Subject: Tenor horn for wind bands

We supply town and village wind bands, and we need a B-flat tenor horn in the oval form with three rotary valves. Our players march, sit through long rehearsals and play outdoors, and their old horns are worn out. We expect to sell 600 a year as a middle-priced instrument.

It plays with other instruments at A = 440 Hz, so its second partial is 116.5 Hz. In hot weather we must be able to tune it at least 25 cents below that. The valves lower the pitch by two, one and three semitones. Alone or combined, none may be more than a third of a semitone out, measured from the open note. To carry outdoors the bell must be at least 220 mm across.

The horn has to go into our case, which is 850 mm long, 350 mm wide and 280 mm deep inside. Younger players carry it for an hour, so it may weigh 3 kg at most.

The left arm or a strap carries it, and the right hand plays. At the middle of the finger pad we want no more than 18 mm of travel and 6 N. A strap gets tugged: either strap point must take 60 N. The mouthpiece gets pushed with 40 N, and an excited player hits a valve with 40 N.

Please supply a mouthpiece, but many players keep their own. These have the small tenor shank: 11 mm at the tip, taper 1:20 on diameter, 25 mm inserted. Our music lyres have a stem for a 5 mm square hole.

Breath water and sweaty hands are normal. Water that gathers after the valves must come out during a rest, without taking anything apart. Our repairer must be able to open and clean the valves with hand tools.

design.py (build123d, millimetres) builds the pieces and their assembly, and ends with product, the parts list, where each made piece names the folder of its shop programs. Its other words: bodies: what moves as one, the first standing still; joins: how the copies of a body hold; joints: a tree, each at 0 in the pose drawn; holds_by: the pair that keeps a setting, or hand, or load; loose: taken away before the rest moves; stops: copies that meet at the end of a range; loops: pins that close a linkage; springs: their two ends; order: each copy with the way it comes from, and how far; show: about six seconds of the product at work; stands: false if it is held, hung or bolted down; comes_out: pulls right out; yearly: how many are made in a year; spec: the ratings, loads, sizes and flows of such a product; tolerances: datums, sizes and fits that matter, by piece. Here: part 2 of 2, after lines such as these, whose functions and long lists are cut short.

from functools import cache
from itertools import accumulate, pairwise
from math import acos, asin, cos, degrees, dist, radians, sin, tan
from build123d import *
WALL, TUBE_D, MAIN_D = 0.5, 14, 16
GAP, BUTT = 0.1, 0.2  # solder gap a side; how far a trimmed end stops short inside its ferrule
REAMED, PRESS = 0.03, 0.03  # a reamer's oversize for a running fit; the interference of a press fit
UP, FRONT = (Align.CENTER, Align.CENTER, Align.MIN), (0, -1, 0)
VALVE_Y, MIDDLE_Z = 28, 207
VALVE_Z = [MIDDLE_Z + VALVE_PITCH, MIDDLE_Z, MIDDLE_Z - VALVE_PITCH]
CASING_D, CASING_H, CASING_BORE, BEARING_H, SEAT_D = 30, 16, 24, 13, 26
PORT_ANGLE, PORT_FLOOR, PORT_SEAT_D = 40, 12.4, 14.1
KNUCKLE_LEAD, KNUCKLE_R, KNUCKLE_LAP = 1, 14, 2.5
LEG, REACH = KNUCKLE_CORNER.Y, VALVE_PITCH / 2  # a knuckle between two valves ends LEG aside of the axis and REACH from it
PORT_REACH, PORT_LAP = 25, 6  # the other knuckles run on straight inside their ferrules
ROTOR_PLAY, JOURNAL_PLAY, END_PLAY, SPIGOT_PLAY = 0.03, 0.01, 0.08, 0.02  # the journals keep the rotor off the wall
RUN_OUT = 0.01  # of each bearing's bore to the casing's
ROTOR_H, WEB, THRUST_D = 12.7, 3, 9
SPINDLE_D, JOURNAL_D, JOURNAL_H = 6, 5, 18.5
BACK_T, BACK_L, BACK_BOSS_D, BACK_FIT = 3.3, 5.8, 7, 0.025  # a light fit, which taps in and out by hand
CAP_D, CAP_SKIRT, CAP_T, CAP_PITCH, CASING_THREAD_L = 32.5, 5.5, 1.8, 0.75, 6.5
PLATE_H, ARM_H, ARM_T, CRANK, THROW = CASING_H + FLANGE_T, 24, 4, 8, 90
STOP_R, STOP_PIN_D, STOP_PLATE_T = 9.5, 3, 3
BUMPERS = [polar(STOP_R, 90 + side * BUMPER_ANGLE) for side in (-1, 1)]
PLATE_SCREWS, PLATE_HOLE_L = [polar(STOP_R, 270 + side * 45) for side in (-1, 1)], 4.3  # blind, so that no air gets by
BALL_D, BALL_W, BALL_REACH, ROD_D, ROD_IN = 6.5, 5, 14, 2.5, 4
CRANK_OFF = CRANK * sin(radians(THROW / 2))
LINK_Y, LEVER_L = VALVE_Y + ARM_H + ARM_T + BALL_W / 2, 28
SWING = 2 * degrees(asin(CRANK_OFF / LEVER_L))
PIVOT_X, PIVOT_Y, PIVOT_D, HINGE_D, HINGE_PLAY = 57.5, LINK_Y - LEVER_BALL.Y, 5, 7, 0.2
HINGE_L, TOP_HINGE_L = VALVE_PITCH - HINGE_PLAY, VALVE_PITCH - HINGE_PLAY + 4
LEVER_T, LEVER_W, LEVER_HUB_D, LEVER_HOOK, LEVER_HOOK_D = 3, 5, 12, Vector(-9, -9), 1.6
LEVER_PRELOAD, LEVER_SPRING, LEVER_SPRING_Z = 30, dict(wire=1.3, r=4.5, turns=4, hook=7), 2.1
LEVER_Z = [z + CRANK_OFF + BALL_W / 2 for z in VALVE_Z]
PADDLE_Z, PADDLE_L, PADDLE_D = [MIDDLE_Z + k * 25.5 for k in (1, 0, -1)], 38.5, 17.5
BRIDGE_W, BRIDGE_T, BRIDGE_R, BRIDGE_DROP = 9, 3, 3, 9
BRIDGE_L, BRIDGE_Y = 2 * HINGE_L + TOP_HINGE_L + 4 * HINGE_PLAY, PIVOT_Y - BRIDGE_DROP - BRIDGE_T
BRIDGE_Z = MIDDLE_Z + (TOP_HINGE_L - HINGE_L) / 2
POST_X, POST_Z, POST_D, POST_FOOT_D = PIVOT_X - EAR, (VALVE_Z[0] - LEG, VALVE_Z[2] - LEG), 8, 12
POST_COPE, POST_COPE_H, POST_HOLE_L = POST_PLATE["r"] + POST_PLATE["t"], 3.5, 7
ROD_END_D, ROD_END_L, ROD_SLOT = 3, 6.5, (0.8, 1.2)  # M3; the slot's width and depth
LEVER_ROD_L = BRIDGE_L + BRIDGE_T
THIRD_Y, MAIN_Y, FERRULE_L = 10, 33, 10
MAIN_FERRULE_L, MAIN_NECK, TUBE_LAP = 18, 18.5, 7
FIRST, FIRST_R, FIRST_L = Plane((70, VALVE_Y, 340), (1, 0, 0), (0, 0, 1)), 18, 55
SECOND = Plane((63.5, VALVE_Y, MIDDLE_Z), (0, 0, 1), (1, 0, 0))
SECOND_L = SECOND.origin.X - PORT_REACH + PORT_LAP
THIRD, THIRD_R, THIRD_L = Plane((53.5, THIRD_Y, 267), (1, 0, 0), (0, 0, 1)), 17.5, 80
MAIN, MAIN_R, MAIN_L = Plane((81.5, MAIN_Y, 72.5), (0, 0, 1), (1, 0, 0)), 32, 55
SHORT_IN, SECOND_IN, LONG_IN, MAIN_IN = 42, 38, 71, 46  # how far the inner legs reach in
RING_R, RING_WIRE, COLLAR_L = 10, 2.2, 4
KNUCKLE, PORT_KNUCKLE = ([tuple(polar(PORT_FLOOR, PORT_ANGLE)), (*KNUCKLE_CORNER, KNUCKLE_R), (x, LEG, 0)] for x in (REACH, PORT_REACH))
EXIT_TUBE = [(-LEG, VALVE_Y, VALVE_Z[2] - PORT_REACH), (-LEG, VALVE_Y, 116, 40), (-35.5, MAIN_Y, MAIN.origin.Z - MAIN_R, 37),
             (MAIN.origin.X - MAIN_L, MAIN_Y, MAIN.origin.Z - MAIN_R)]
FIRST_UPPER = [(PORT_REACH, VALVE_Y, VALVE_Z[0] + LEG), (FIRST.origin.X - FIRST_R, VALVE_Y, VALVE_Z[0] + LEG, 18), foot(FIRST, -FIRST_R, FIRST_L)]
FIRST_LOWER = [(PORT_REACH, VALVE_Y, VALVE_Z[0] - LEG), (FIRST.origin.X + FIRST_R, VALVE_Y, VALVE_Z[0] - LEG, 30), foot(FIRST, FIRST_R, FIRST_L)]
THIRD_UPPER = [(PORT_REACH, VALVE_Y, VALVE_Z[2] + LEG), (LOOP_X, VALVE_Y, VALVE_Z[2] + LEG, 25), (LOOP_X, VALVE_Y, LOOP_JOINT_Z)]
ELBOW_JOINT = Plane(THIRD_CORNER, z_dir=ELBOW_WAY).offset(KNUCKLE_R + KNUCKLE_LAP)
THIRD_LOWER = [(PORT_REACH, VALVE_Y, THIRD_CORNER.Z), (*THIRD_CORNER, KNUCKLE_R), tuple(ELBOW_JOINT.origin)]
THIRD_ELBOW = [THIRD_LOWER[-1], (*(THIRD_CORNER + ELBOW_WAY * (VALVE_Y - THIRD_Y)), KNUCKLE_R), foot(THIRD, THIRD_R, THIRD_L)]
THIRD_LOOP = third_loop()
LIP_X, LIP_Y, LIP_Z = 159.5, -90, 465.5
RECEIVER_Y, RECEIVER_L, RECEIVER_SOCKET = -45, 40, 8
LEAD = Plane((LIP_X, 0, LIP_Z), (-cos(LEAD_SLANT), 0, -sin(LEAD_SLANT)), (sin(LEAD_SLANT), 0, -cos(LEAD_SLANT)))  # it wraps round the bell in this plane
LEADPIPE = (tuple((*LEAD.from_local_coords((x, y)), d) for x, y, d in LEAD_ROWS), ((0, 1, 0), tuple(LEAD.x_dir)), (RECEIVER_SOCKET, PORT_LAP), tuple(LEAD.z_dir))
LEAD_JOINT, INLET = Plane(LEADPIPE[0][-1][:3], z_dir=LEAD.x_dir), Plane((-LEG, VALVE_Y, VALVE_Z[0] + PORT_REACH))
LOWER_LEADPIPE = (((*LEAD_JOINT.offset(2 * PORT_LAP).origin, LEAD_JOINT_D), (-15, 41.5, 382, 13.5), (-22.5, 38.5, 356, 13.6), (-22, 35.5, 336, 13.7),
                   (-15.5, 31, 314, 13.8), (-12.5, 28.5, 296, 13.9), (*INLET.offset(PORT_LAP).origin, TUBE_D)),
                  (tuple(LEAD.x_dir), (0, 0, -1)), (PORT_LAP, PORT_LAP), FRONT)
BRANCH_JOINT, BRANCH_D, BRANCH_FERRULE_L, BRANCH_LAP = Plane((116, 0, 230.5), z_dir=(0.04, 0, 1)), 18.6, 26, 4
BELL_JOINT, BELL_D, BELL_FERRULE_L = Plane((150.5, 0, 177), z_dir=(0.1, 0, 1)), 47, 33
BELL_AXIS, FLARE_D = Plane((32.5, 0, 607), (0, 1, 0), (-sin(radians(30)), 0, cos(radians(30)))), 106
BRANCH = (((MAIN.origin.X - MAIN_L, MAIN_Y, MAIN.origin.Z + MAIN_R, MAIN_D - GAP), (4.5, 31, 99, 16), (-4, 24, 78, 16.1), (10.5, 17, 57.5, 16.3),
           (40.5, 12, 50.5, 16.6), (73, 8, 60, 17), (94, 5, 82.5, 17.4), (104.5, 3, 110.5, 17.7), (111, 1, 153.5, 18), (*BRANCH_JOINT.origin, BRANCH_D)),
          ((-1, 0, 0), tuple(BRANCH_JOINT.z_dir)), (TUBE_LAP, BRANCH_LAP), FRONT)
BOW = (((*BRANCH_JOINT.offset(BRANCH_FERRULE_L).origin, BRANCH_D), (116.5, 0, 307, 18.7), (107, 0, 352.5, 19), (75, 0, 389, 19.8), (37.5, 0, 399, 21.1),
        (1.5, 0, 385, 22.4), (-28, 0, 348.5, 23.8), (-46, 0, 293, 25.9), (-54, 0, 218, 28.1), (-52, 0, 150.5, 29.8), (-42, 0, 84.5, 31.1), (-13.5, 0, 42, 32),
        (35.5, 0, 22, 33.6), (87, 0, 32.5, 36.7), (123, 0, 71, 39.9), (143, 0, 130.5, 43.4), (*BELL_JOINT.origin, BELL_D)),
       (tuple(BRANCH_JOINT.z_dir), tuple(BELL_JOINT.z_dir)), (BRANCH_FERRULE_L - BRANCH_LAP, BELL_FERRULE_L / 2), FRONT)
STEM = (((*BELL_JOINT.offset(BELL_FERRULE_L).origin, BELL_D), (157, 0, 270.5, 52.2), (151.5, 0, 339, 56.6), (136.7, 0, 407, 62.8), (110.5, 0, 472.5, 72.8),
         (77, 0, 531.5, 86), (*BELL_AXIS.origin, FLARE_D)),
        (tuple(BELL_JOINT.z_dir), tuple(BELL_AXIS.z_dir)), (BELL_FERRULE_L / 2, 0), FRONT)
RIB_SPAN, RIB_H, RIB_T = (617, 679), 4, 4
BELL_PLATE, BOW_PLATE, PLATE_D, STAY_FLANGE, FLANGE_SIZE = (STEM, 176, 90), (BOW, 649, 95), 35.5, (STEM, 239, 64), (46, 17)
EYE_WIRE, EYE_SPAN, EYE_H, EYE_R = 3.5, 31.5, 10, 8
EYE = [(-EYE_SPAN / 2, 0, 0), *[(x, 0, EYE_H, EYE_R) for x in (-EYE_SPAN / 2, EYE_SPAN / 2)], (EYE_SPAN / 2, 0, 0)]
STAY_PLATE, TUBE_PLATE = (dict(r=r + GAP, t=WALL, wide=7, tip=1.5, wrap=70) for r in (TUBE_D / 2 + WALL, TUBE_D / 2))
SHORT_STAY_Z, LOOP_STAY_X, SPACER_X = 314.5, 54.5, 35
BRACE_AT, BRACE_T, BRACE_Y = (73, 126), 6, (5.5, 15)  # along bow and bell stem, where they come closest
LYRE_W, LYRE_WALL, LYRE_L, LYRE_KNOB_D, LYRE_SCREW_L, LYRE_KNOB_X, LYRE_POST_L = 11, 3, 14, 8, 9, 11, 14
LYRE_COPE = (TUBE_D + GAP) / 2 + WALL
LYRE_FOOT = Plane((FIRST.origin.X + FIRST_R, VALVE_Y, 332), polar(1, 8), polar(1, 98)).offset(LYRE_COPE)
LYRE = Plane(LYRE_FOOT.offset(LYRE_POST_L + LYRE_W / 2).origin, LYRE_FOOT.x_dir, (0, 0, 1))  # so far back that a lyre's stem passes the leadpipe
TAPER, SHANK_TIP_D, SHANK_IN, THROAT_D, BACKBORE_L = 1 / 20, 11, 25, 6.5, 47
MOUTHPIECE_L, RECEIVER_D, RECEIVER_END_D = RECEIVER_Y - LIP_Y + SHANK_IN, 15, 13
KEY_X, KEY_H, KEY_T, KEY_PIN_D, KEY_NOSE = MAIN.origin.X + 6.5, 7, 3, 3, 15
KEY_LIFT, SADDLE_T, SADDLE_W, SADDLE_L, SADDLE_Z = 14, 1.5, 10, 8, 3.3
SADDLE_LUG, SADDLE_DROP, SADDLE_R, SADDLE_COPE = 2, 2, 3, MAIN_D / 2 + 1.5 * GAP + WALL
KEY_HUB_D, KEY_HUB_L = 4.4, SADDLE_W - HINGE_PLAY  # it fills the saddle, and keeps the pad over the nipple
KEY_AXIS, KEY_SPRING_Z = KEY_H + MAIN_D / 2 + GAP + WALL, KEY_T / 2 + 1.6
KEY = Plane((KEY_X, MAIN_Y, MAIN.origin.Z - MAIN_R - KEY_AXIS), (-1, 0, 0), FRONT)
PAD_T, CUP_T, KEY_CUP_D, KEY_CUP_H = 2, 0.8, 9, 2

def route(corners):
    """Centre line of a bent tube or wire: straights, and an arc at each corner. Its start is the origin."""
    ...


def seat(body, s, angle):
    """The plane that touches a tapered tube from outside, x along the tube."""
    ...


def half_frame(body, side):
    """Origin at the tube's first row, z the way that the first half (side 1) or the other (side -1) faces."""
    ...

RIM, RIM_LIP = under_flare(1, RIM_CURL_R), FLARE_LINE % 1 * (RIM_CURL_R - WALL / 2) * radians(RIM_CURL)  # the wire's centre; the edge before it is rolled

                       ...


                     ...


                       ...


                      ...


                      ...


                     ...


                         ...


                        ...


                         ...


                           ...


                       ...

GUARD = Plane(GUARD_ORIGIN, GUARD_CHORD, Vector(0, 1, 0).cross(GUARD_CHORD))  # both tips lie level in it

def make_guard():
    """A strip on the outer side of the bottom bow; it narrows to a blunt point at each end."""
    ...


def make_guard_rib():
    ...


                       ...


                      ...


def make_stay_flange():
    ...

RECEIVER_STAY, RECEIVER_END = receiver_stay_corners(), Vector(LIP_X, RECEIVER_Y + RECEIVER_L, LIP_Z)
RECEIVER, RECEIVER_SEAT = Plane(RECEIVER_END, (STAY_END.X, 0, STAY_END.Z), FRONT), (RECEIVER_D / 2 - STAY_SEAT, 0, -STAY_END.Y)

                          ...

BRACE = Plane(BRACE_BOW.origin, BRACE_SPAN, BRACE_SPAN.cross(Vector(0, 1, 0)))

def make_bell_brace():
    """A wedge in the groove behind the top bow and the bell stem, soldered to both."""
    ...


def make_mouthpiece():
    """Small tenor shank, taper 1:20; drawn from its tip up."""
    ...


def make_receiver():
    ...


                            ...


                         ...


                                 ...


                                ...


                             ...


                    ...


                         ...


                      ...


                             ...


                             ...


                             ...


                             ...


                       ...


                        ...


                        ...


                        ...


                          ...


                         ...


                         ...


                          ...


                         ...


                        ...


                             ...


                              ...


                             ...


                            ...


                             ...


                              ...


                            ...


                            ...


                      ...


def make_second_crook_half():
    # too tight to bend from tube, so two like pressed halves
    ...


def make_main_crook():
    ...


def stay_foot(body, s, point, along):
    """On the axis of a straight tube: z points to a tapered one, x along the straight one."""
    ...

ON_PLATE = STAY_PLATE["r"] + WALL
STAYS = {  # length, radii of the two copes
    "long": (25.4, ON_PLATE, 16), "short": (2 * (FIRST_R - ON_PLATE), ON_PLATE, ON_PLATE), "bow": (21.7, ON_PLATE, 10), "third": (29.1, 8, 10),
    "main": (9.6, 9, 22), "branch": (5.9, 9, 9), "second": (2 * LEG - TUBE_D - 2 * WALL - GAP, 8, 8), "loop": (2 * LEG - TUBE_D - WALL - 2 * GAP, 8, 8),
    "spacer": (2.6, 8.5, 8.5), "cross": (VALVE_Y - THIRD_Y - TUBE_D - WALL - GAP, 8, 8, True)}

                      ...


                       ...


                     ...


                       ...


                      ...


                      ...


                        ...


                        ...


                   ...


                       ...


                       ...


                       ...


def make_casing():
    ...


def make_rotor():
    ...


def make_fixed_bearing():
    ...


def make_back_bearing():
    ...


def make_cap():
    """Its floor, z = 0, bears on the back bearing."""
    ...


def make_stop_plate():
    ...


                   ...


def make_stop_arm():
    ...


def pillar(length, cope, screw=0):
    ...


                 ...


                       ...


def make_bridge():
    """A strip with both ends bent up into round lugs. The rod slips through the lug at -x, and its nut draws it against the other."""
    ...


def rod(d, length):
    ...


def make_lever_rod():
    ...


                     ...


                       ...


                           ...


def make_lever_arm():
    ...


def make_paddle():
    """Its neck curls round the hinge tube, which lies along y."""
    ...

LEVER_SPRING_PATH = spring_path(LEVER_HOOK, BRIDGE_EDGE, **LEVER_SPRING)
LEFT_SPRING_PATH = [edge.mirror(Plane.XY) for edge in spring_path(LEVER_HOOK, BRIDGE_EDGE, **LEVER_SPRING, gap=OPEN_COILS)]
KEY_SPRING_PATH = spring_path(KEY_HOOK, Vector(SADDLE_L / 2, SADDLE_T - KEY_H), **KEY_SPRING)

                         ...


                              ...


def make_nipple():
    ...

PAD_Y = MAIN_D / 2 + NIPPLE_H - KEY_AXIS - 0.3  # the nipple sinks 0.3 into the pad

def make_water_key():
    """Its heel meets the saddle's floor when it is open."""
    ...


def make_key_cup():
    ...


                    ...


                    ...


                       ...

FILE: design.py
def make_saddle():
    """Two lugs on a foot that is coped to the ferrule. The pin slips through the lug at +x and is pressed into the other."""
    with BuildPart() as saddle:
        with Locations((0, 0, -SADDLE_DROP)):
            Box(SADDLE_W + 2 * SADDLE_LUG, SADDLE_L, SADDLE_DROP + KEY_H + SADDLE_L / 2, align=UP)
        fillet(saddle.edges().filter_by(Axis.X).group_by(Axis.Z)[-1], SADDLE_R)
        with Locations((0, 0, SADDLE_T)):
            Box(SADDLE_W, SADDLE_L, 2 * KEY_H, align=UP, mode=Mode.SUBTRACT)
        with Locations((-SADDLE_Z, 0, KEY_H - KEY_AXIS)):
            Cylinder(SADDLE_COPE, SADDLE_L, rotation=(90, 0, 0), mode=Mode.SUBTRACT)
        for side, fit in ((1, REAMED), (-1, -PRESS)):
            with Locations(Plane((0, 0, KEY_H), z_dir=(side, 0, 0))):
                Cylinder((KEY_PIN_D + fit) / 2, SADDLE_W, align=UP, mode=Mode.SUBTRACT)
    return saddle.part


def make_lyre_post(): return pillar(LYRE_POST_L, LYRE_COPE)


def make_lyre_socket():
    with BuildPart() as socket:
        Box(LYRE_W, LYRE_W, LYRE_L)
        Box(LYRE_W - 2 * LYRE_WALL, LYRE_W - 2 * LYRE_WALL, LYRE_L, mode=Mode.SUBTRACT)
        with Locations(Plane.YZ):
            Cylinder(1.5, LYRE_W, align=UP, mode=Mode.SUBTRACT)  # M3
    return socket.part


def make_lyre_screw():
    with BuildPart() as screw:
        Cylinder(LYRE_KNOB_D / 2, LYRE_KNOB_D)
        fillet(screw.edges().filter_by(GeomType.CIRCLE), LYRE_KNOB_D / 2 - 1)
        with Locations((0, 0, -LYRE_SCREW_L)):
            Cylinder(1.5, LYRE_SCREW_L, align=UP)  # M3
    return screw.part


# ---- Bought parts
def pan_screw(d, length, head_d, head_h):
    with BuildPart() as screw:
        Cylinder(head_d / 2, head_h, align=UP)
        fillet(screw.edges().sort_by(Axis.Z)[-1], head_h / 2)
        with Locations((0, 0, -length)):
            Cylinder(d / 2, length, align=UP)
    return screw.part


def hex_nut(d, flats, height):
    with BuildPart() as nut:
        with BuildSketch():
            RegularPolygon(flats / 2, 6, major_radius=False)
            Circle(d / 2, mode=Mode.SUBTRACT)
        extrude(amount=height)
    return nut.part


def make_ball_socket():
    """The ball's bore runs along z, the tapped shank along x."""
    with BuildPart() as body:
        Cylinder(4.5, 3.5)
        with Locations(Plane.YZ.offset(3.5)):
            Cylinder(2.1, BALL_REACH - 3.5, align=UP)
        with Locations(Plane.YZ.offset(BALL_REACH)):
            Hole(ROD_D / 2, ROD_IN + 1.5)
        Sphere(BALL_D / 2 + 0.03, mode=Mode.SUBTRACT)
    return body.part


def make_ball():
    with BuildPart() as ball:
        Sphere(BALL_D / 2)
        Box(BALL_D, BALL_D, BALL_W, mode=Mode.INTERSECT)
        Hole(ROD_D / 2)
    return ball.part


if __name__ == "__main__":
    FLIP, HALF, OUTER_R, MAIN_OUTER_R = Rot(180, 0, 0), FERRULE_L / 2, TUBE_D / 2 + WALL, MAIN_D / 2 + WALL
    valves = [Location((0, VALVE_Y, z), (-90, 0, 0)) for z in VALVE_Z]
    arms = [v * Pos(0, 0, ARM_H) * Rot(0, 0, -THROW / 2) for v in valves]
    levers = [Pos(PIVOT_X, PIVOT_Y, z) for z in LEVER_Z]
    crank_balls = [Location((CRANK_OFF, LINK_Y, z + CRANK_OFF), (-90, 0, 0)) for z in VALVE_Z]
    lever_balls = [Location((PIVOT_X + CRANK_OFF, LINK_Y, z + CRANK_OFF), (0, 180, 0)) for z in VALVE_Z]
    key = KEY.location
    nipple = key * Pos(-KEY_NOSE, 0) * Rot(-90, 0, 0)

    def legs(slide, r, z):
        return [slide.location * Pos(side * r, 0, z) for side in (-1, 1)]

    def stay_on(foot, r, name):
        return foot.offset(r + STAYS[name][0] / 2).location

    def across(x, z, way, y=VALVE_Y):
        return Plane((x, y, z), (1, 0, 0), way)

    inlet_stay, exit_stay = stay_foot(BOW, 351, INLET.origin, (0, 0, 1)), stay_foot(BOW, 483, EXIT_TUBE[0], (0, 0, 1))
    bow_stay, loop_stay = stay_foot(BOW, 62, FIRST_LOWER[-1], (0, 0, 1)), across(LOOP_STAY_X, VALVE_Z[2] + LEG, (0, 0, -1))
    short_stay = [Plane((FIRST.origin.X - side * FIRST_R, VALVE_Y, SHORT_STAY_Z), (0, 0, 1), (side, 0, 0)) for side in (1, -1)]
    loop_low = route(THIRD_LOOP)[1] @ 0.87 + THIRD_LOOP[0]  # where the third loop comes closest to the main slide
    main_spacer = across(loop_low.X, MAIN.origin.Z + MAIN_R, (0, loop_low.Y - MAIN_Y, loop_low.Z - MAIN.origin.Z - MAIN_R), MAIN_Y)
    posts = [across(POST_X, z, (0, 1, 0)) for z in POST_Z]

    ports = [v * Rot(flip, 0, turn) * Pos(KNUCKLE[0]) for v in valves for turn in (0, 90) for flip in (180, 0)]

    def loop_on(place):
        body, s, angle = place
        a, b = (seat(body, s + side * EYE_SPAN / 2, angle).offset(WALL + 0.06) for side in (-1, 1))
        along = (b.origin - a.origin).normalized()
        return Location(Plane((a.origin + b.origin) / 2, along, along.cross(a.z_dir + b.z_dir).cross(along))) * Pos(EYE[0])

    casing, rotor, cap, ball, socket = make_casing(), make_rotor(), make_cap(), make_ball(), make_ball_socket()
    assembly = Compound(children=[
        half_frame(BOW, 1).location * make_bow_front(),  # Bow front-1
        half_frame(BOW, -1).location * make_bow_back(),  # Bow back-1
        half_frame(BRANCH, 1).location * make_branch_front(),  # Branch front-1
        half_frame(BRANCH, -1).location * make_branch_back(),  # Branch back-1
        half_frame(STEM, 1).location * make_stem_front(),  # Stem front-1
        half_frame(STEM, -1).location * make_stem_back(),  # Stem back-1
        BELL_AXIS.location * make_bell_flare(),  # Bell flare-1
        BELL_AXIS.offset(RIM.Y).location * make_rim_wire(),  # Rim wire-1
        BELL_JOINT.location * make_bell_ferrule(),  # Bell ferrule-1
        BRANCH_JOINT.location * make_branch_ferrule(),  # Branch ferrule-1
        GUARD.location * make_guard(),  # Guard-1
        Location(GUARD.origin + (0, RIB_T / 2, 0), (90, 0, 0)) * make_guard_rib(),  # Guard rib-1
        seat(*BELL_PLATE).location * make_bell_plate(),  # Bell plate-1
        seat(*BOW_PLATE).location * make_bow_plate(),  # Bow plate-1
        BRACE.offset(-BRACE_T / 2).location * make_bell_brace(),  # Bell brace-1
        *[loop_on(place) * make_strap_loop() for place in (BELL_PLATE, BOW_PLATE)],  # Strap loop
        seat(*STAY_FLANGE).location * make_stay_flange(),  # Stay flange-1
        Pos(RECEIVER_STAY[0]) * make_receiver_stay(),  # Receiver stay-1
        Location((LIP_X, LIP_Y + MOUTHPIECE_L, LIP_Z), (90, 0, 0)) * make_mouthpiece(),  # Mouthpiece-1
        RECEIVER.location * make_receiver(),  # Receiver-1
        half_frame(LEADPIPE, 1).location * make_leadpipe_bottom(),  # Leadpipe bottom-1
        half_frame(LEADPIPE, -1).location * make_leadpipe_top(),  # Leadpipe top-1
        LEAD_JOINT.location * make_leadpipe_ferrule(),  # Leadpipe ferrule-1
        half_frame(LOWER_LEADPIPE, 1).location * make_lower_leadpipe_front(),  # Lower leadpipe front-1
        half_frame(LOWER_LEADPIPE, -1).location * make_lower_leadpipe_back(),  # Lower leadpipe back-1
        Pos(EXIT_TUBE[0]) * make_exit_tube(),  # Exit tube-1
        Pos(FIRST_UPPER[0]) * make_first_upper_tube(),  # First upper tube-1
        Pos(FIRST_LOWER[0]) * make_first_lower_tube(),  # First lower tube-1
        Pos(THIRD_UPPER[0]) * make_third_upper_tube(),  # Third upper tube-1
        Pos(THIRD_LOWER[0]) * make_third_lower_tube(),  # Third lower tube-1
        Pos(THIRD_LOOP[0]) * make_third_loop(),  # Third loop-1
        Pos(THIRD_ELBOW[0]) * make_third_elbow(),  # Third elbow-1
        *[v * casing for v in valves],  # Casing
        *[ports[n] * make_knuckle() for n in (3, 6, 7, 10)],  # Knuckle
        *[ports[n] * make_port_knuckle() for n in (0, 1, 4, 5, 8, 9, 2, 11)],  # Port knuckle
        *[Pos(-LEG, VALVE_Y, z - REACH - KNUCKLE_LAP) * make_valve_ferrule() for z in VALVE_Z[:2]],  # Valve ferrule
        Pos(THIRD_LOOP[0]) * Pos(0, 0, -KNUCKLE_LAP) * make_valve_ferrule(),  # Valve ferrule-3
        ELBOW_JOINT.offset(-KNUCKLE_LAP).location * make_valve_ferrule(),  # Valve ferrule-4
        *[Location(Plane(t[0], z_dir=(1, 0, 0)).offset(-PORT_LAP)) * make_port_ferrule() for t in (FIRST_UPPER, FIRST_LOWER, THIRD_UPPER, THIRD_LOWER)],  # Port ferrule
        INLET.offset(-PORT_LAP).location * make_port_ferrule(),  # Port ferrule-5
        Pos(EXIT_TUBE[0]) * Pos(0, 0, -PORT_LAP) * make_port_ferrule(),  # Port ferrule-6
        legs(MAIN, MAIN_R, -MAIN_L - PORT_LAP)[0] * make_exit_ferrule(),  # Exit ferrule-1
        *[at * make_first_outer_tube() for at in legs(FIRST, FIRST_R, -FIRST_L)],  # First outer tube
        *[at * make_second_outer_tube() for at in legs(SECOND, LEG, -SECOND_L)],  # Second outer tube
        *[at * make_third_outer_tube() for at in legs(THIRD, THIRD_R, -THIRD_L)],  # Third outer tube
        *[at * make_main_outer_tube() for at in legs(MAIN, MAIN_R, -MAIN_L)],  # Main outer tube
        legs(MAIN, MAIN_R, -MAIN_L)[1] * make_main_collar(),  # Main collar-1
        *[at * make_short_inner_tube() for at in legs(FIRST, FIRST_R, -SHORT_IN)],  # Short inner tube
        *[at * make_second_inner_tube() for at in legs(SECOND, LEG, -SECOND_IN)],  # Second inner tube
        *[at * make_long_inner_tube() for at in legs(THIRD, THIRD_R, -LONG_IN)],  # Long inner tube
        *[at * make_main_inner_tube() for at in legs(MAIN, MAIN_R, -MAIN_IN)],  # Main inner tube
        *[at * make_slide_ferrule() for at in legs(FIRST, FIRST_R, 0) + legs(SECOND, LEG, 0) + legs(THIRD, THIRD_R, 0)],  # Slide ferrule
        *[at * make_main_ferrule() for at in legs(MAIN, MAIN_R, 0)],  # Main ferrule
        legs(FIRST, FIRST_R, HALF)[0] * make_first_crook(),  # First crook-1
        *[SECOND.offset(FERRULE_L).location * Rot(90, turn, 0) * make_second_crook_half() for turn in (0, 180)],  # Second crook half
        legs(THIRD, THIRD_R, HALF)[0] * make_third_crook(),  # Third crook-1
        legs(MAIN, MAIN_R, MAIN_FERRULE_L / 2)[0] * make_main_crook(),  # Main crook-1
        SECOND.offset(FERRULE_L + LEG + (TUBE_D + RING_WIRE) / 2 + RING_R).location * Rot(90, 0, -90) * make_pull_ring(),  # Pull ring-1
        *[at.location * make_stay_plate() for at in (inlet_stay, *short_stay, bow_stay, exit_stay)],  # Stay plate
        loop_stay.location * make_tube_plate(),  # Tube plate-1
        *[stay_on(at, ON_PLATE, "long") * make_long_stay() for at in (inlet_stay, exit_stay)],  # Long stay
        stay_on(short_stay[0], ON_PLATE, "short") * make_short_stay(),  # Short stay-1
        stay_on(bow_stay, ON_PLATE, "bow") * make_bow_stay(),  # Bow stay-1
        stay_on(loop_stay, TUBE_PLATE["r"] + WALL, "loop") * make_loop_stay(),  # Loop stay-1
        stay_on(stay_foot(BRANCH, 319, THIRD_ELBOW[-1], (0, 0, 1)), OUTER_R, "third") * make_third_stay(),  # Third stay-1
        stay_on(stay_foot(BOW, 684, EXIT_TUBE[-1], (1, 0, 0)), MAIN_OUTER_R, "main") * make_main_stay(),  # Main stay-1
        stay_on(stay_foot(BRANCH, 102, EXIT_TUBE[-1], (1, 0, 0)), MAIN_OUTER_R, "branch") * make_branch_stay(),  # Branch stay-1
        Pos(SPACER_X, VALVE_Y, MIDDLE_Z) * make_second_stay(),  # Second stay-1
        *[stay_on(across(SPACER_X, MIDDLE_Z + side * LEG, (0, 0, side)), OUTER_R + GAP / 2, "spacer") * make_spacer() for side in (1, -1)],  # Spacer
        stay_on(main_spacer, MAIN_OUTER_R + GAP / 2, "spacer") * make_spacer(),  # Spacer-3
        stay_on(across(THIRD.origin.X - THIRD_R, POST_Z[0], FRONT), (TUBE_D + GAP) / 2, "cross") * make_cross_stay(),  # Cross stay-1
        *[v * rotor for v in valves],  # Rotor
        *[v * Pos(0, 0, CASING_H) * make_fixed_bearing() for v in valves],  # Fixed bearing
        *[v * FLIP * Pos(0, 0, BEARING_H) * make_back_bearing() for v in valves],  # Back bearing
        *[v * FLIP * Pos(0, 0, BEARING_H + BACK_T) * cap for v in valves],  # Cap
        *[v * Pos(0, 0, PLATE_H) * make_stop_plate() for v in valves],  # Stop plate
        *[v * Pos(p.X, p.Y, PLATE_H) * make_bumper() for v in valves for p in BUMPERS],  # Bumper
        *[v * Pos(p.X, p.Y, PLATE_H + STOP_PLATE_T) * pan_screw(2, 6, 4, 1.6) for v in valves for p in PLATE_SCREWS],  # Plate screw
        *[a * make_stop_arm() for a in arms],  # Stop arm
        *[a * Pos(-STOP_R, 0, ARM_T - 8) * rod(STOP_PIN_D, 8) for a in arms],  # Stop pin
        *[a * Pos(0, 0, ARM_T) * pan_screw(3, 6, 5.6, 2.4) for a in arms],  # Arm screw
        *[at.location * make_post_plate() for at in posts],  # Post plate
        *[at.offset(POST_COPE).location * make_post() for at in posts],  # Post
        Location(Plane((PIVOT_X, BRIDGE_Y, BRIDGE_Z), (0, 0, 1), (0, 1, 0))) * make_bridge(),  # Bridge-1
        *[Location((POST_X, BRIDGE_Y + BRIDGE_T, z), (-90, 0, 0)) * pan_screw(3, 8, 5.6, 2.4) for z in POST_Z],  # Bridge screw
        Pos(PIVOT_X, PIVOT_Y, BRIDGE_Z - BRIDGE_L / 2 - BRIDGE_T) * make_lever_rod(),  # Lever rod-1
        Pos(PIVOT_X, PIVOT_Y, BRIDGE_Z + BRIDGE_L / 2 + BRIDGE_T) * hex_nut(ROD_END_D, 5.5, 2.4),  # Rod nut-1
        Pos(PIVOT_X, PIVOT_Y, VALVE_Z[0] - HINGE_L / 2) * make_top_hinge_tube(),  # Top hinge tube-1
        *[Pos(PIVOT_X, PIVOT_Y, z - HINGE_L / 2) * make_hinge_tube() for z in VALVE_Z[1:]],  # Hinge tube
        *[at * make_lever_arm() for at in levers],  # Lever arm
        *[Location((PIVOT_X, PIVOT_Y, z), (0, 0, SWING / 2)) * Rot(-90, 0, 0) * make_paddle() for z in PADDLE_Z],  # Paddle
        *[at * Pos(0, 0, LEVER_T + LEVER_SPRING_Z) * make_lever_spring() for at in levers[:2]],  # Lever spring
        levers[2] * Pos(0, 0, -LEVER_SPRING_Z) * make_left_lever_spring(),  # Left lever spring-1
        *[at * ball for at in crank_balls + lever_balls],  # Ball
        *[at * socket for at in crank_balls + lever_balls],  # Ball socket
        *[at * Pos(0, 0, BALL_W / 2) * pan_screw(2.5, 8, 5, 2.1) for at in crank_balls + lever_balls],  # Ball screw
        *[at * Location(Plane.YZ.offset(BALL_REACH)) * hex_nut(ROD_D, 5, 2) for at in crank_balls + lever_balls],  # Lock nut
        *[at * Location(Plane.YZ.offset(BALL_REACH - ROD_IN)) * make_push_rod() for at in crank_balls],  # Push rod
        nipple * Pos(0, 0, MAIN_D / 2 - KEY_AXIS) * make_nipple(),  # Nipple-1
        nipple * Pos(0, 0, PAD_Y) * make_key_pad(),  # Key pad-1
        nipple * Pos(0, 0, PAD_Y + PAD_T + CUP_T) * FLIP * make_key_cup(),  # Key cup-1
        key * Pos(0, 0, -KEY_T / 2) * make_water_key(),  # Water key-1
        key * Location(Plane((0, -KEY_H, SADDLE_Z), (0, 0, 1), (0, 1, 0))) * make_saddle(),  # Saddle-1
        key * Pos(0, 0, SADDLE_Z - KEY_HUB_L / 2) * make_key_hub(),  # Key hub-1
        key * Pos(0, 0, SADDLE_Z - 7) * rod(KEY_PIN_D, 14),  # Key pin-1
        key * Pos(0, 0, KEY_SPRING_Z) * make_key_spring(),  # Key spring-1
        LYRE_FOOT.location * Rot(0, 0, 90) * make_lyre_post(),  # Lyre post-1

        LYRE.location * make_lyre_socket(),  # Lyre socket-1
        LYRE.location * Location((LYRE_KNOB_X, 0, 0), (0, 90, 0)) * make_lyre_screw(),  # Lyre screw-1
    ])


def copies(name, *numbers):
    return [f"{name}-{n}" for n in numbers or (1,)]


def made(names, material, finish, **more):
    return {n: {"folder": n.lower().replace(" ", "_"), "material": material, "finish": finish, **more} for n in names.split(", ")}


def thread(male, d, pitch, start, end):
    return {"threads": [{"male": male, "d": d, "pitch": pitch, "from": start, "to": end}]}


def band(d, z, size, **more):
    return {"at": [0, 0, z], "d": d, "size": size, **more}


def soldered(one, *others):
    return [[one, other, "solder"] for other in others]


def put(names, way=None, travel=30, **more):
    step = {"put": [names] if isinstance(names, str) else names, **more}
    return {**step, "from": list(way), "travel": travel} if way else step


def group(name, steps, way=None, travel=30, **more):
    return [{"group": name, "steps": steps}, put("@" + name, way, travel, **more)]


def mounted(foot, fitting, way):
    """A fitting is brazed to its foot, and the two are then soldered on."""
    return group(fitting.lower(), [put(foot), put(fitting, way, 10)], way)


RIGHT, LEFT, BEHIND = (1, 0, 0), (-1, 0, 0), (0, 1, 0)
ABOVE, BELOW = (0, 0, 1), (0, 0, -1)
BOWS, BRANCHES, STEMS, LOWER_LEADS = ([f"{n} front-1", f"{n} back-1"] for n in ("Bow", "Branch", "Stem", "Lower leadpipe"))
LEADS = ["Leadpipe bottom-1", "Leadpipe top-1"]
VALVES, BALL_JOINT = (1, 2, 3), "miniature ball joint M2.5, bore 2.5"
SLIDES = {  # frame, reach of the legs, crook, ferrules, inner tubes, outer tubes
    "first slide": (FIRST, SHORT_IN, ["First crook-1"], copies("Slide ferrule", 1, 2), copies("Short inner tube", 1, 2), copies("First outer tube", 1, 2)),
    "second slide": (SECOND, SECOND_IN, copies("Second crook half", 1, 2), copies("Slide ferrule", 3, 4), copies("Second inner tube", 1, 2),
        copies("Second outer tube", 1, 2)),
    "third slide": (THIRD, LONG_IN, ["Third crook-1"], copies("Slide ferrule", 5, 6), copies("Long inner tube", 1, 2), copies("Third outer tube", 1, 2)),
    "main slide": (MAIN, MAIN_IN, ["Main crook-1"], copies("Main ferrule", 1, 2), copies("Main inner tube", 1, 2), copies("Main outer tube", 1, 2))}
SLIDE_FITTINGS = {"second slide": ["Pull ring-1"], "main slide": ["Nipple-1", "Saddle-1", "Key pin-1", "Key spring-1"]}
HINGE_TUBES, LEVER_SPRINGS = ["Top hinge tube-1", *copies("Hinge tube", 1, 2)], [*copies("Lever spring", 1, 2), "Left lever spring-1"]


def knuckles(k):
    """Into the loop, out of the loop, inlet, outlet."""
    line = ["Port knuckle-7", *copies("Knuckle", 1, 2, 3, 4), "Port knuckle-8"]
    return copies("Port knuckle", 2 * k - 1, 2 * k) + line[2 * k - 2:2 * k]


def valve_steps(k):
    ways = [(cos(radians(a)), 0, sin(radians(a))) for a in (PORT_ANGLE, -PORT_ANGLE, 90 + PORT_ANGLE, -90 - PORT_ANGLE)]
    return [put(f"Casing-{k}"), *[put(n, way, 10) for n, way in zip(knuckles(k), ways)], put(f"Fixed bearing-{k}", BEHIND, 10)]


def slide_steps(name):
    frame, _, bow, ferrules, inners, _ = SLIDES[name]
    if name == "main slide":
        return [put(bow), put("Nipple-1", BELOW, 10), *group("key ferrule", [put(ferrules[0]), put("Saddle-1", BELOW, 10)], LEFT, 12),
                put(ferrules[1], LEFT, 12), put(inners, LEFT, 12),
                *group("key", [put("Water key-1"), put("Key hub-1", FRONT, 10), put("Key cup-1", ABOVE, 5), put("Key pad-1", ABOVE, 5),
                               put("Key spring-1", FRONT, 10)], BELOW, 20),
                put("Key pin-1", FRONT, 20)]
    halves = [put(bow[1], FRONT, 10), put("Pull ring-1", RIGHT, 10)] if name == "second slide" else []
    return [put(bow[0]), *halves, put(ferrules, -frame.z_dir, 12), put(inners, -frame.z_dir, 12)]


def lever_steps(k):
    """The spring goes on after the brazing, from the end that the paddle leaves free."""
    paddle_end, spring_end = (ABOVE, BELOW) if k == 3 else (BELOW, ABOVE)
    return [put(HINGE_TUBES[k - 1]), put(f"Lever arm-{k}", ABOVE, 45), put(f"Paddle-{k}", paddle_end, 30), put(LEVER_SPRINGS[k - 1], spring_end, 35),
            *group(f"link {k}", [put(f"Push rod-{k}"), *[put(names, way, 12) for n, way in ((k, LEFT), (k + 3, RIGHT))
                for names in (f"Lock nut-{n}", [f"Ball socket-{n}", f"Ball-{n}"])]], BELOW, 15),
            put(f"Ball screw-{k + 3}", BELOW, 10)]


def spring(name, path, place, fixed, moving):
    hook, tip = (tuple((place * Pos(p)).position) for p in (path[0] @ 0, path[-1] @ 1))
    return {"copy": name, "from": [fixed, tip], "to": [moving, hook]}


product = {
    "name": "Oval B-flat tenor horn with three rotary valves",
    "yearly": 600,
    "pieces": {
        **made("Bow front, Bow back, Branch front, Branch back, Stem front, Stem back, Rim wire, Guard, Guard rib, Bell brace, Second crook half, "
               "Pull ring, Short inner tube, Second inner tube, Long inner tube, Main inner tube, Stay plate, Tube plate, Post plate, "
               "Bridge, Water key", "brass C260", "brass"),
        **made("Bell flare", "brass C260", "brass", set=True),
        **made("Knuckle, Port knuckle, Exit tube, First upper tube, First lower tube, Third upper tube, Third lower tube, Third loop, Third elbow, "
               "First crook, Third crook, Main crook", "brass C260 annealed", "brass"),
        **made("Leadpipe bottom, Leadpipe top, Lower leadpipe front, Lower leadpipe back", "phosphor bronze", "phosphor bronze"),
        **made("Bell ferrule, Branch ferrule, Leadpipe ferrule, Valve ferrule, Port ferrule, Exit ferrule, Slide ferrule, Main ferrule, Main collar, "
               "First outer tube, Second outer tube, Third outer tube, Main outer tube, Bell plate, Bow plate, Strap loop, Stay flange, "
               "Receiver stay, Receiver, Stop plate, Stop arm, Top hinge tube, Hinge tube, Lever arm, Paddle", "nickel silver", "nickel silver"),
        **made("Rotor, Fixed bearing, Back bearing, Long stay, Short stay, Bow stay, Third stay, Main stay, Branch stay, Loop stay, "
               "Second stay, Spacer, Cross stay, Post, Lyre post, Nipple, Saddle, Key hub, Key cup", "brass C360", "brass"),
        **made("Casing", "brass C360", "brass", **thread(True, CASING_D, CAP_PITCH, [0, 0, -CASING_H], [0, 0, CASING_THREAD_L - CASING_H])),
        **made("Cap", "brass C360", "brass", **thread(False, CASING_D, CAP_PITCH, [0, 0, -CAP_SKIRT], [0, 0, 0])),
        **made("Lyre socket", "brass C260", "brass", **thread(False, 3, 0.5, [LYRE_W / 2, 0, 0], [LYRE_W / 2 - LYRE_WALL, 0, 0])),
        **made("Lyre screw", "nickel silver", "nickel silver", **thread(True, 3, 0.5, [0, 0, -LYRE_SCREW_L], [0, 0, -5])),
        **made("Mouthpiece", "brass C360", "silver"),
        **made("Lever rod", "stainless steel 304", "stainless steel",
            **thread(True, ROD_END_D, 0.5, [0, 0, LEVER_ROD_L + ROD_END_L], [0, 0, LEVER_ROD_L + BRIDGE_T - 1])),
        **made("Push rod", "stainless steel 304", "stainless steel"),
        **made("Lever spring, Left lever spring, Key spring", "stainless spring steel 301", "stainless steel"),
        **made("Bumper", "rubber CR", "black rubber"),
        **made("Key pad", "cork", "cork"),
        # these screws go in with thread locker
        **{n: {"bought": b, "finish": "stainless steel"} for n, b in {
            "Plate screw": "ISO7045 M2x6", "Arm screw": "ISO7045 M3x6", "Bridge screw": "ISO7045 M3x8", "Ball screw": "ISO7045 M2.5x8",
            "Lock nut": "ISO4032 M2.5", "Rod nut": "ISO4032 M3", "Stop pin": "ISO2338 3x8", "Key pin": "ISO2338 3x14"}.items()},
        "Ball socket": {"bought": BALL_JOINT, "material": "brass", "finish": "nickel", "grams": 1.8,
            **thread(False, ROD_D, 0.45, [BALL_REACH, 0, 0], [BALL_REACH - ROD_IN - 1, 0, 0])},
        "Ball": {"bought": BALL_JOINT, "material": "bearing steel", "finish": "chrome", "grams": 0.8}},
    "bodies": {
        "frame": BOWS,
        **{f"rotor {k}": [f"{n}-{k}" for n in ("Rotor", "Stop arm", "Stop pin", "Arm screw", "Ball", "Ball screw")] for k in VALVES},
        **{f"lever {k}": [HINGE_TUBES[k - 1], f"Lever arm-{k}", f"Paddle-{k}", f"Ball-{k + 3}", f"Ball screw-{k + 3}"] for k in VALVES},
        **{f"link {k}": [f"Push rod-{k}", *copies("Ball socket", k, k + 3), *copies("Lock nut", k, k + 3)] for k in VALVES},
        **{name: s[2] + s[3] + s[4] + SLIDE_FITTINGS.get(name, []) for name, s in SLIDES.items()},
        "water key": ["Water key-1", "Key hub-1", "Key cup-1", "Key pad-1"],
        "lyre screw": ["Lyre screw-1"],
        "mouthpiece": ["Mouthpiece-1"]},
    "joins": [
        # The seams of the pressed halves and of the flare, knuckles in their casings, levers, and fittings on their plates and posts are silver
        # brazed by torch, each before the soft soldering near it; "solder" stands for both
        *[[*pair, "solder"] for pair in (BOWS, BRANCHES, STEMS, LEADS, LOWER_LEADS, copies("Second crook half", 1, 2))], *soldered("Bell flare-1", *STEMS),
        *soldered("Bell brace-1", "Bow back-1", "Stem back-1"),
        *soldered("Rim wire-1", "Bell flare-1"), *soldered("Bell ferrule-1", *BOWS, *STEMS), *soldered("Branch ferrule-1", *BOWS, *BRANCHES),
        *soldered("Guard-1", *BOWS, "Guard rib-1"), *soldered("Bell plate-1", "Stem front-1", "Strap loop-1"),
        *soldered("Bow plate-1", "Bow front-1", "Strap loop-2"),
        *soldered("Stay flange-1", "Stem front-1", "Receiver stay-1"), *soldered("Receiver-1", "Receiver stay-1", *LEADS),
        *soldered("Stem back-1", *LEADS), *soldered("Leadpipe ferrule-1", *LEADS, *LOWER_LEADS), *soldered("Port ferrule-5", *LOWER_LEADS, "Port knuckle-7"),
        *[j for k in VALVES for j in soldered(f"Casing-{k}", *knuckles(k), f"Fixed bearing-{k}")],
        *soldered("Valve ferrule-1", "Knuckle-1", "Knuckle-2"), *soldered("Valve ferrule-2", "Knuckle-3", "Knuckle-4"),
        *soldered("Port ferrule-6", "Port knuckle-8", "Exit tube-1"), *soldered("Exit ferrule-1", "Exit tube-1", "Main outer tube-1"),
        *soldered("Port ferrule-1", "Port knuckle-1", "First upper tube-1"), *soldered("Port ferrule-2", "Port knuckle-2", "First lower tube-1"),
        *soldered("Port ferrule-3", "Port knuckle-5", "Third upper tube-1"), *soldered("Port ferrule-4", "Port knuckle-6", "Third lower tube-1"),
        *soldered("First outer tube-1", "First upper tube-1", "Stay plate-2"),
        *soldered("First outer tube-2", "First lower tube-1", "Stay plate-3", "Stay plate-4", "Lyre post-1"), *soldered("Lyre post-1", "Lyre socket-1"),
        *soldered("Short stay-1", "Stay plate-2", "Stay plate-3"), *soldered("Bow stay-1", "Stay plate-4"),
        *soldered("Second outer tube-1", "Port knuckle-4", "Second stay-1", "Spacer-2"),
        *soldered("Second outer tube-2", "Port knuckle-3", "Second stay-1", "Spacer-1"),
        *soldered("First lower tube-1", "Spacer-1", "Cross stay-1", "Post plate-1"), *soldered("Third upper tube-1", "Spacer-2", "Tube plate-1"),
        *soldered("Loop stay-1", "Tube plate-1", "Third lower tube-1"), *soldered("Third lower tube-1", "Post plate-2"),
        *soldered("Valve ferrule-3", "Third upper tube-1", "Third loop-1"), *soldered("Valve ferrule-4", "Third lower tube-1", "Third elbow-1"),
        *soldered("Third outer tube-1", "Third loop-1", "Cross stay-1"), *soldered("Third outer tube-2", "Third elbow-1", "Third stay-1"),
        *soldered("Main outer tube-1", "Main stay-1", "Branch stay-1"),
        *soldered("Main outer tube-2", *BRANCHES, "Main collar-1", "Spacer-3"), *soldered("Spacer-3", "Third loop-1"),
        *soldered("Bow back-1", "Long stay-1", "Long stay-2", "Bow stay-1", "Main stay-1"), *soldered("Third stay-1", *BRANCHES),
        *soldered("Branch stay-1", "Branch back-1"),
        *soldered("Stay plate-1", "Long stay-1", "Port ferrule-5"), *soldered("Stay plate-5", "Long stay-2", "Port ferrule-6"),
        *soldered("Post-1", "Post plate-1"), *soldered("Post-2", "Post plate-2"),
        *[j for _, _, bow, ferrules, inners, _ in SLIDES.values() for f, inner in zip(ferrules, inners) for j in soldered(f, *bow, inner)],
        *soldered("Pull ring-1", *copies("Second crook half", 1, 2)), *soldered("Nipple-1", "Main crook-1"), *soldered("Saddle-1", "Main ferrule-1"),
        *soldered("Water key-1", "Key cup-1", "Key hub-1"),
        *[j for k in VALVES for j in soldered(HINGE_TUBES[k - 1], f"Lever arm-{k}", f"Paddle-{k}")],
        *[[f"{a}-{k}", f"{b}-{k}", "press"] for k in VALVES for a, b in (("Back bearing", "Casing"), ("Stop pin", "Stop arm"))],
        *[[f"Bumper-{n}", f"Stop plate-{(n + 1) // 2}", "press"] for n in range(1, 7)],
        ["Key pin-1", "Saddle-1", "press"], ["Key pad-1", "Key cup-1", "glue"]],
    "joints": [
        *[j for k, z in zip(VALVES, VALVE_Z) for j in (
            {"name": f"lever {k}", "type": "hinge", "on": "frame", "moves": f"lever {k}", "at": [PIVOT_X, PIVOT_Y, z], "axis": BELOW, "range": [0, SWING]},
            {"name": f"link {k}", "type": "ball", "on": f"lever {k}", "moves": f"link {k}", "at": [PIVOT_X + CRANK_OFF, LINK_Y, z + CRANK_OFF], "axis": ABOVE},
            {"name": f"rotor {k}", "type": "hinge", "on": "frame", "moves": f"rotor {k}", "at": [0, VALVE_Y, z], "axis": FRONT, "range": [0, THROW]})],
        # a slide is held and sealed by stiff grease on both ground legs; its range ends 5 before they leave their tubes
        *[{"name": name, "type": "slide", "on": "frame", "moves": name, "at": s[0].origin, "axis": s[0].z_dir, "range": [0, s[1] - 5], "comes_out": True,
           "holds_by": [s[4][0], s[5][0]]} for name, s in SLIDES.items()],
        {"name": "water key", "type": "hinge", "on": "main slide", "moves": "water key", "at": KEY.origin, "axis": BEHIND, "range": [0, KEY_LIFT]},
        {"name": "lyre screw", "type": "screw", "on": "frame", "moves": "lyre screw", "at": LYRE.origin, "axis": LYRE.x_dir, "pitch": 0.5, "range": [0, 2700],
            "comes_out": True},
        # the mouthpiece is wrung into its self-holding taper with a quarter twist
        {"name": "mouthpiece", "type": "slide", "on": "frame", "moves": "mouthpiece", "at": [LIP_X, RECEIVER_Y, LIP_Z], "axis": FRONT,
            "range": [0, SHANK_IN], "loose": True}],
    "loops": [{"between": [f"link {k}", f"rotor {k}"], "type": "ball", "at": [CRANK_OFF, LINK_Y, z + CRANK_OFF], "axis": BEHIND}
              for k, z in zip(VALVES, VALVE_Z)],
    "stops": [
        *[{"joint": f"lever {k}", "at": at, "between": [f"Stop pin-{k}", f"Bumper-{n}"]} for k in VALVES for at, n in ((0, 2 * k), (SWING, 2 * k - 1))],
        *[{"joint": name, "at": 0, "between": [s[3][0], s[5][0]]} for name, s in SLIDES.items()],
        {"joint": "water key", "at": 0, "between": ["Key pad-1", "Nipple-1"]},
        {"joint": "water key", "at": KEY_LIFT, "between": ["Water key-1", "Saddle-1"]}],
    "springs": [
        *[spring(f"Lever spring-{k}", LEVER_SPRING_PATH, Pos(PIVOT_X, PIVOT_Y, z + LEVER_T + LEVER_SPRING_Z), "frame", f"lever {k}")
          for k, z in zip((1, 2), LEVER_Z)],
        spring("Left lever spring-1", LEFT_SPRING_PATH, Pos(PIVOT_X, PIVOT_Y, LEVER_Z[2] - LEVER_SPRING_Z), "frame", "lever 3"),
        spring("Key spring-1", KEY_SPRING_PATH, KEY.offset(KEY_SPRING_Z).location, "main slide", "water key")],
    "order": [
        put("Bow back-1"), put("Bow front-1", FRONT), put("Guard-1", BELOW, 200), put("Guard rib-1", BELOW),
        *group("bow strap", [put("Bow plate-1"), put("Strap loop-2", FRONT)], FRONT),
        put("Branch ferrule-1", -BRANCH_JOINT.z_dir), put("Bell ferrule-1", BELL_JOINT.z_dir),
        *group("branch", [put("Branch back-1"), put("Branch front-1", FRONT, 50), put("Third stay-1", LEFT)],
            path=[tuple(BRANCH_JOINT.z_dir * -(BRANCH_LAP + BUTT)), (0, 60, 0)]),
        *group("bell", [put("Stem back-1"), put("Stem front-1", FRONT, 60),
                        *group("flare", [put("Rim wire-1"), put("Bell flare-1", BELL_AXIS.z_dir, 120)], BELL_AXIS.z_dir),
                        *group("bell strap", [put("Bell plate-1"), put("Strap loop-1", FRONT)], FRONT)], BELL_JOINT.z_dir, 250),
        put("Bell brace-1", BEHIND),
        *group("valve set", [
            *group("valve 2", valve_steps(2)), put("Valve ferrule-1", ABOVE, 10), put("Valve ferrule-2", BELOW, 10),
            *group("valve 1", valve_steps(1), ABOVE, 10), *group("valve 3", valve_steps(3), BELOW, 10),
            put(copies("Port ferrule", 1, 2, 3, 4) + copies("Second outer tube", 1, 2), RIGHT, 10), put("Port ferrule-5", ABOVE, 10),
            put("Port ferrule-6", BELOW, 10),
            put("Second stay-1", RIGHT, 35), put("First upper tube-1", RIGHT, 15),
            *group("upper post", [put("First lower tube-1"), *mounted("Post plate-1", "Post-1", BEHIND)], RIGHT, 15),
            *group("third tubes", [put("Third lower tube-1"), *mounted("Post plate-2", "Post-2", BEHIND), *mounted("Loop stay-1", "Tube plate-1", ABOVE),
                                   put("Third upper tube-1", ABOVE)], RIGHT, 15),
            *[put(f"Spacer-{n}", path=[(32, 0, 0), (0, 0, lift), (0, -30, 0)]) for n, lift in ((1, -2), (2, 2))], put("Cross stay-1", FRONT),
            put("Valve ferrule-3", BELOW), put("Valve ferrule-4", ELBOW_JOINT.z_dir), put("Third elbow-1", ELBOW_JOINT.z_dir), put("Third loop-1", BELOW, 60),
            put("Third outer tube-1", ABOVE, 60), put(copies("First outer tube", 1, 2), ABOVE, 10),
            *group("short stay", [put("Short stay-1"), put("Stay plate-2", LEFT), put("Stay plate-3", RIGHT)], ABOVE, 40),
            *mounted("Lyre post-1", "Lyre socket-1", LYRE_FOOT.z_dir),
            put("Exit tube-1", BELOW), put("Exit ferrule-1", RIGHT, 10), put("Main outer tube-1", RIGHT, 10),
            *group("lower leadpipe", [put(LOWER_LEADS[1]), put(LOWER_LEADS[0], FRONT)], ABOVE), put("Leadpipe ferrule-1", -LEAD.x_dir, 10),
            *group("leadpipe", [put(LEADS[1]), put(LEADS[0], LEAD.z_dir)], -LEAD.x_dir, 10),
            *mounted("Stay plate-1", "Long stay-1", (-1, -1, 0)), *mounted("Stay plate-5", "Long stay-2", (-1, -1, 0)),
            *mounted("Stay plate-4", "Bow stay-1", (1, -1, 0)), put(["Main stay-1", "Branch stay-1"], FRONT)], BEHIND, 120),
        put("Main collar-1", RIGHT, 150), put("Main outer tube-2", RIGHT, 150), put("Spacer-3", RIGHT, 12),
        put("Third outer tube-2", path=[(0, 0, 50), (0, -40, 0)]),
        *group("receiver", [put("Stay flange-1"), put("Receiver stay-1", FRONT), put("Receiver-1", -RECEIVER.x_dir)], FRONT),
        *[step for name, (frame, reach, *_) in SLIDES.items()
          for step in group(name, slide_steps(name), path=[tuple(frame.z_dir * (reach + 0.5)), (0, -80 if name == "third slide" else 80, 0)])],
        # each rotor is lapped into its casing, and an oil film seals it
        *[put(copies(n, *VALVES), FRONT, 50) for n in ("Rotor", "Back bearing", "Cap")],
        put(copies("Stop plate", *VALVES), BEHIND), put(copies("Plate screw", *range(1, 7)), BEHIND), put(copies("Bumper", *range(1, 7)), BEHIND),
        *[step for k in VALVES for step in group(f"stop arm {k}", [put(f"Stop arm-{k}"), put(f"Stop pin-{k}", FRONT, 10)], BEHIND)],
        put(copies("Arm screw", *VALVES), BEHIND),
        *group("action", [put("Bridge-1"), *[step for k in VALVES for step in group(f"lever {k}", lever_steps(k), path=[(0, 3, 0), (-16, 0, 0), (0, 60, 0)])],
                          put("Lever rod-1", BELOW, 140), put("Rod nut-1", ABOVE, 10)], BEHIND, 60),
        put(copies("Bridge screw", 1, 2), BEHIND), put(copies("Ball screw", *VALVES), BEHIND), put("Lyre screw-1", LYRE.x_dir, 10),
        put("Mouthpiece-1", FRONT)],
    "show": [
        {"move": {"lever 1": SWING}, "seconds": 0.6}, {"move": {"lever 1": 0, "lever 2": SWING}, "seconds": 0.6},
        {"move": {"lever 2": 0, "lever 3": SWING}, "seconds": 0.6},
        {"move": {"lever 1": SWING, "lever 2": SWING}, "seconds": 0.6}, {"move": {f"lever {k}": 0 for k in VALVES}, "seconds": 0.6},
        {"move": {name: 25 for name in SLIDES}, "seconds": 1.2}, {"move": {"water key": KEY_LIFT}, "seconds": 0.5},
        {"move": {"water key": 0, **{name: 0 for name in SLIDES}}, "seconds": 1.2}],
    "stands": False,
    "tolerances": {  # the valve's fits: the rotor seals by its gap, and the back bearing is always tight
        "Casing": {"features": [band(CASING_BORE, ROTOR_H, "H5"), band(SEAT_D, 1 - CASING_H, "H5")]},
        "Rotor": {"features": [band(CASING_BORE - ROTOR_PLAY, ROTOR_H - 1, "h5"), band(SPINDLE_D - JOURNAL_PLAY, CASING_H, "h5"),
                               band(JOURNAL_D - JOURNAL_PLAY, -CASING_H, "h5")]},
        "Fixed bearing": {"features": [band(SPINDLE_D, 0, "H6", position=RUN_OUT)]},
        "Back bearing": {"features": [band(SEAT_D + BACK_FIT, BACK_T / 2, "h5"), band(JOURNAL_D, BACK_T, "H6", position=RUN_OUT)]}},
    "spec": {
        "size": [None, 250, 760], "grams": 2600,
        "work": [{"drive": f"lever {k}", "by": "finger", "out": f"rotor {k}", "travel": THROW} for k in VALVES],
        "loads": [{"on": "Strap loop-1", "newtons": 60, "way": ABOVE}, {"on": "Mouthpiece-1", "newtons": 40, "way": BEHIND},
                  *[{"joint": f"lever {k}", "newtons": 40} for k in VALVES]],
        "flows": [{"of": "air", "bar": 0.1, "in": [LIP_X, LIP_Y + 6, LIP_Z], "out": BELL_AXIS.offset(-20).origin, "bore": THROAT_D - 0.5,
                   "open": {f"lever {k}": down for k in VALVES}} for down in (0, SWING)]},
}
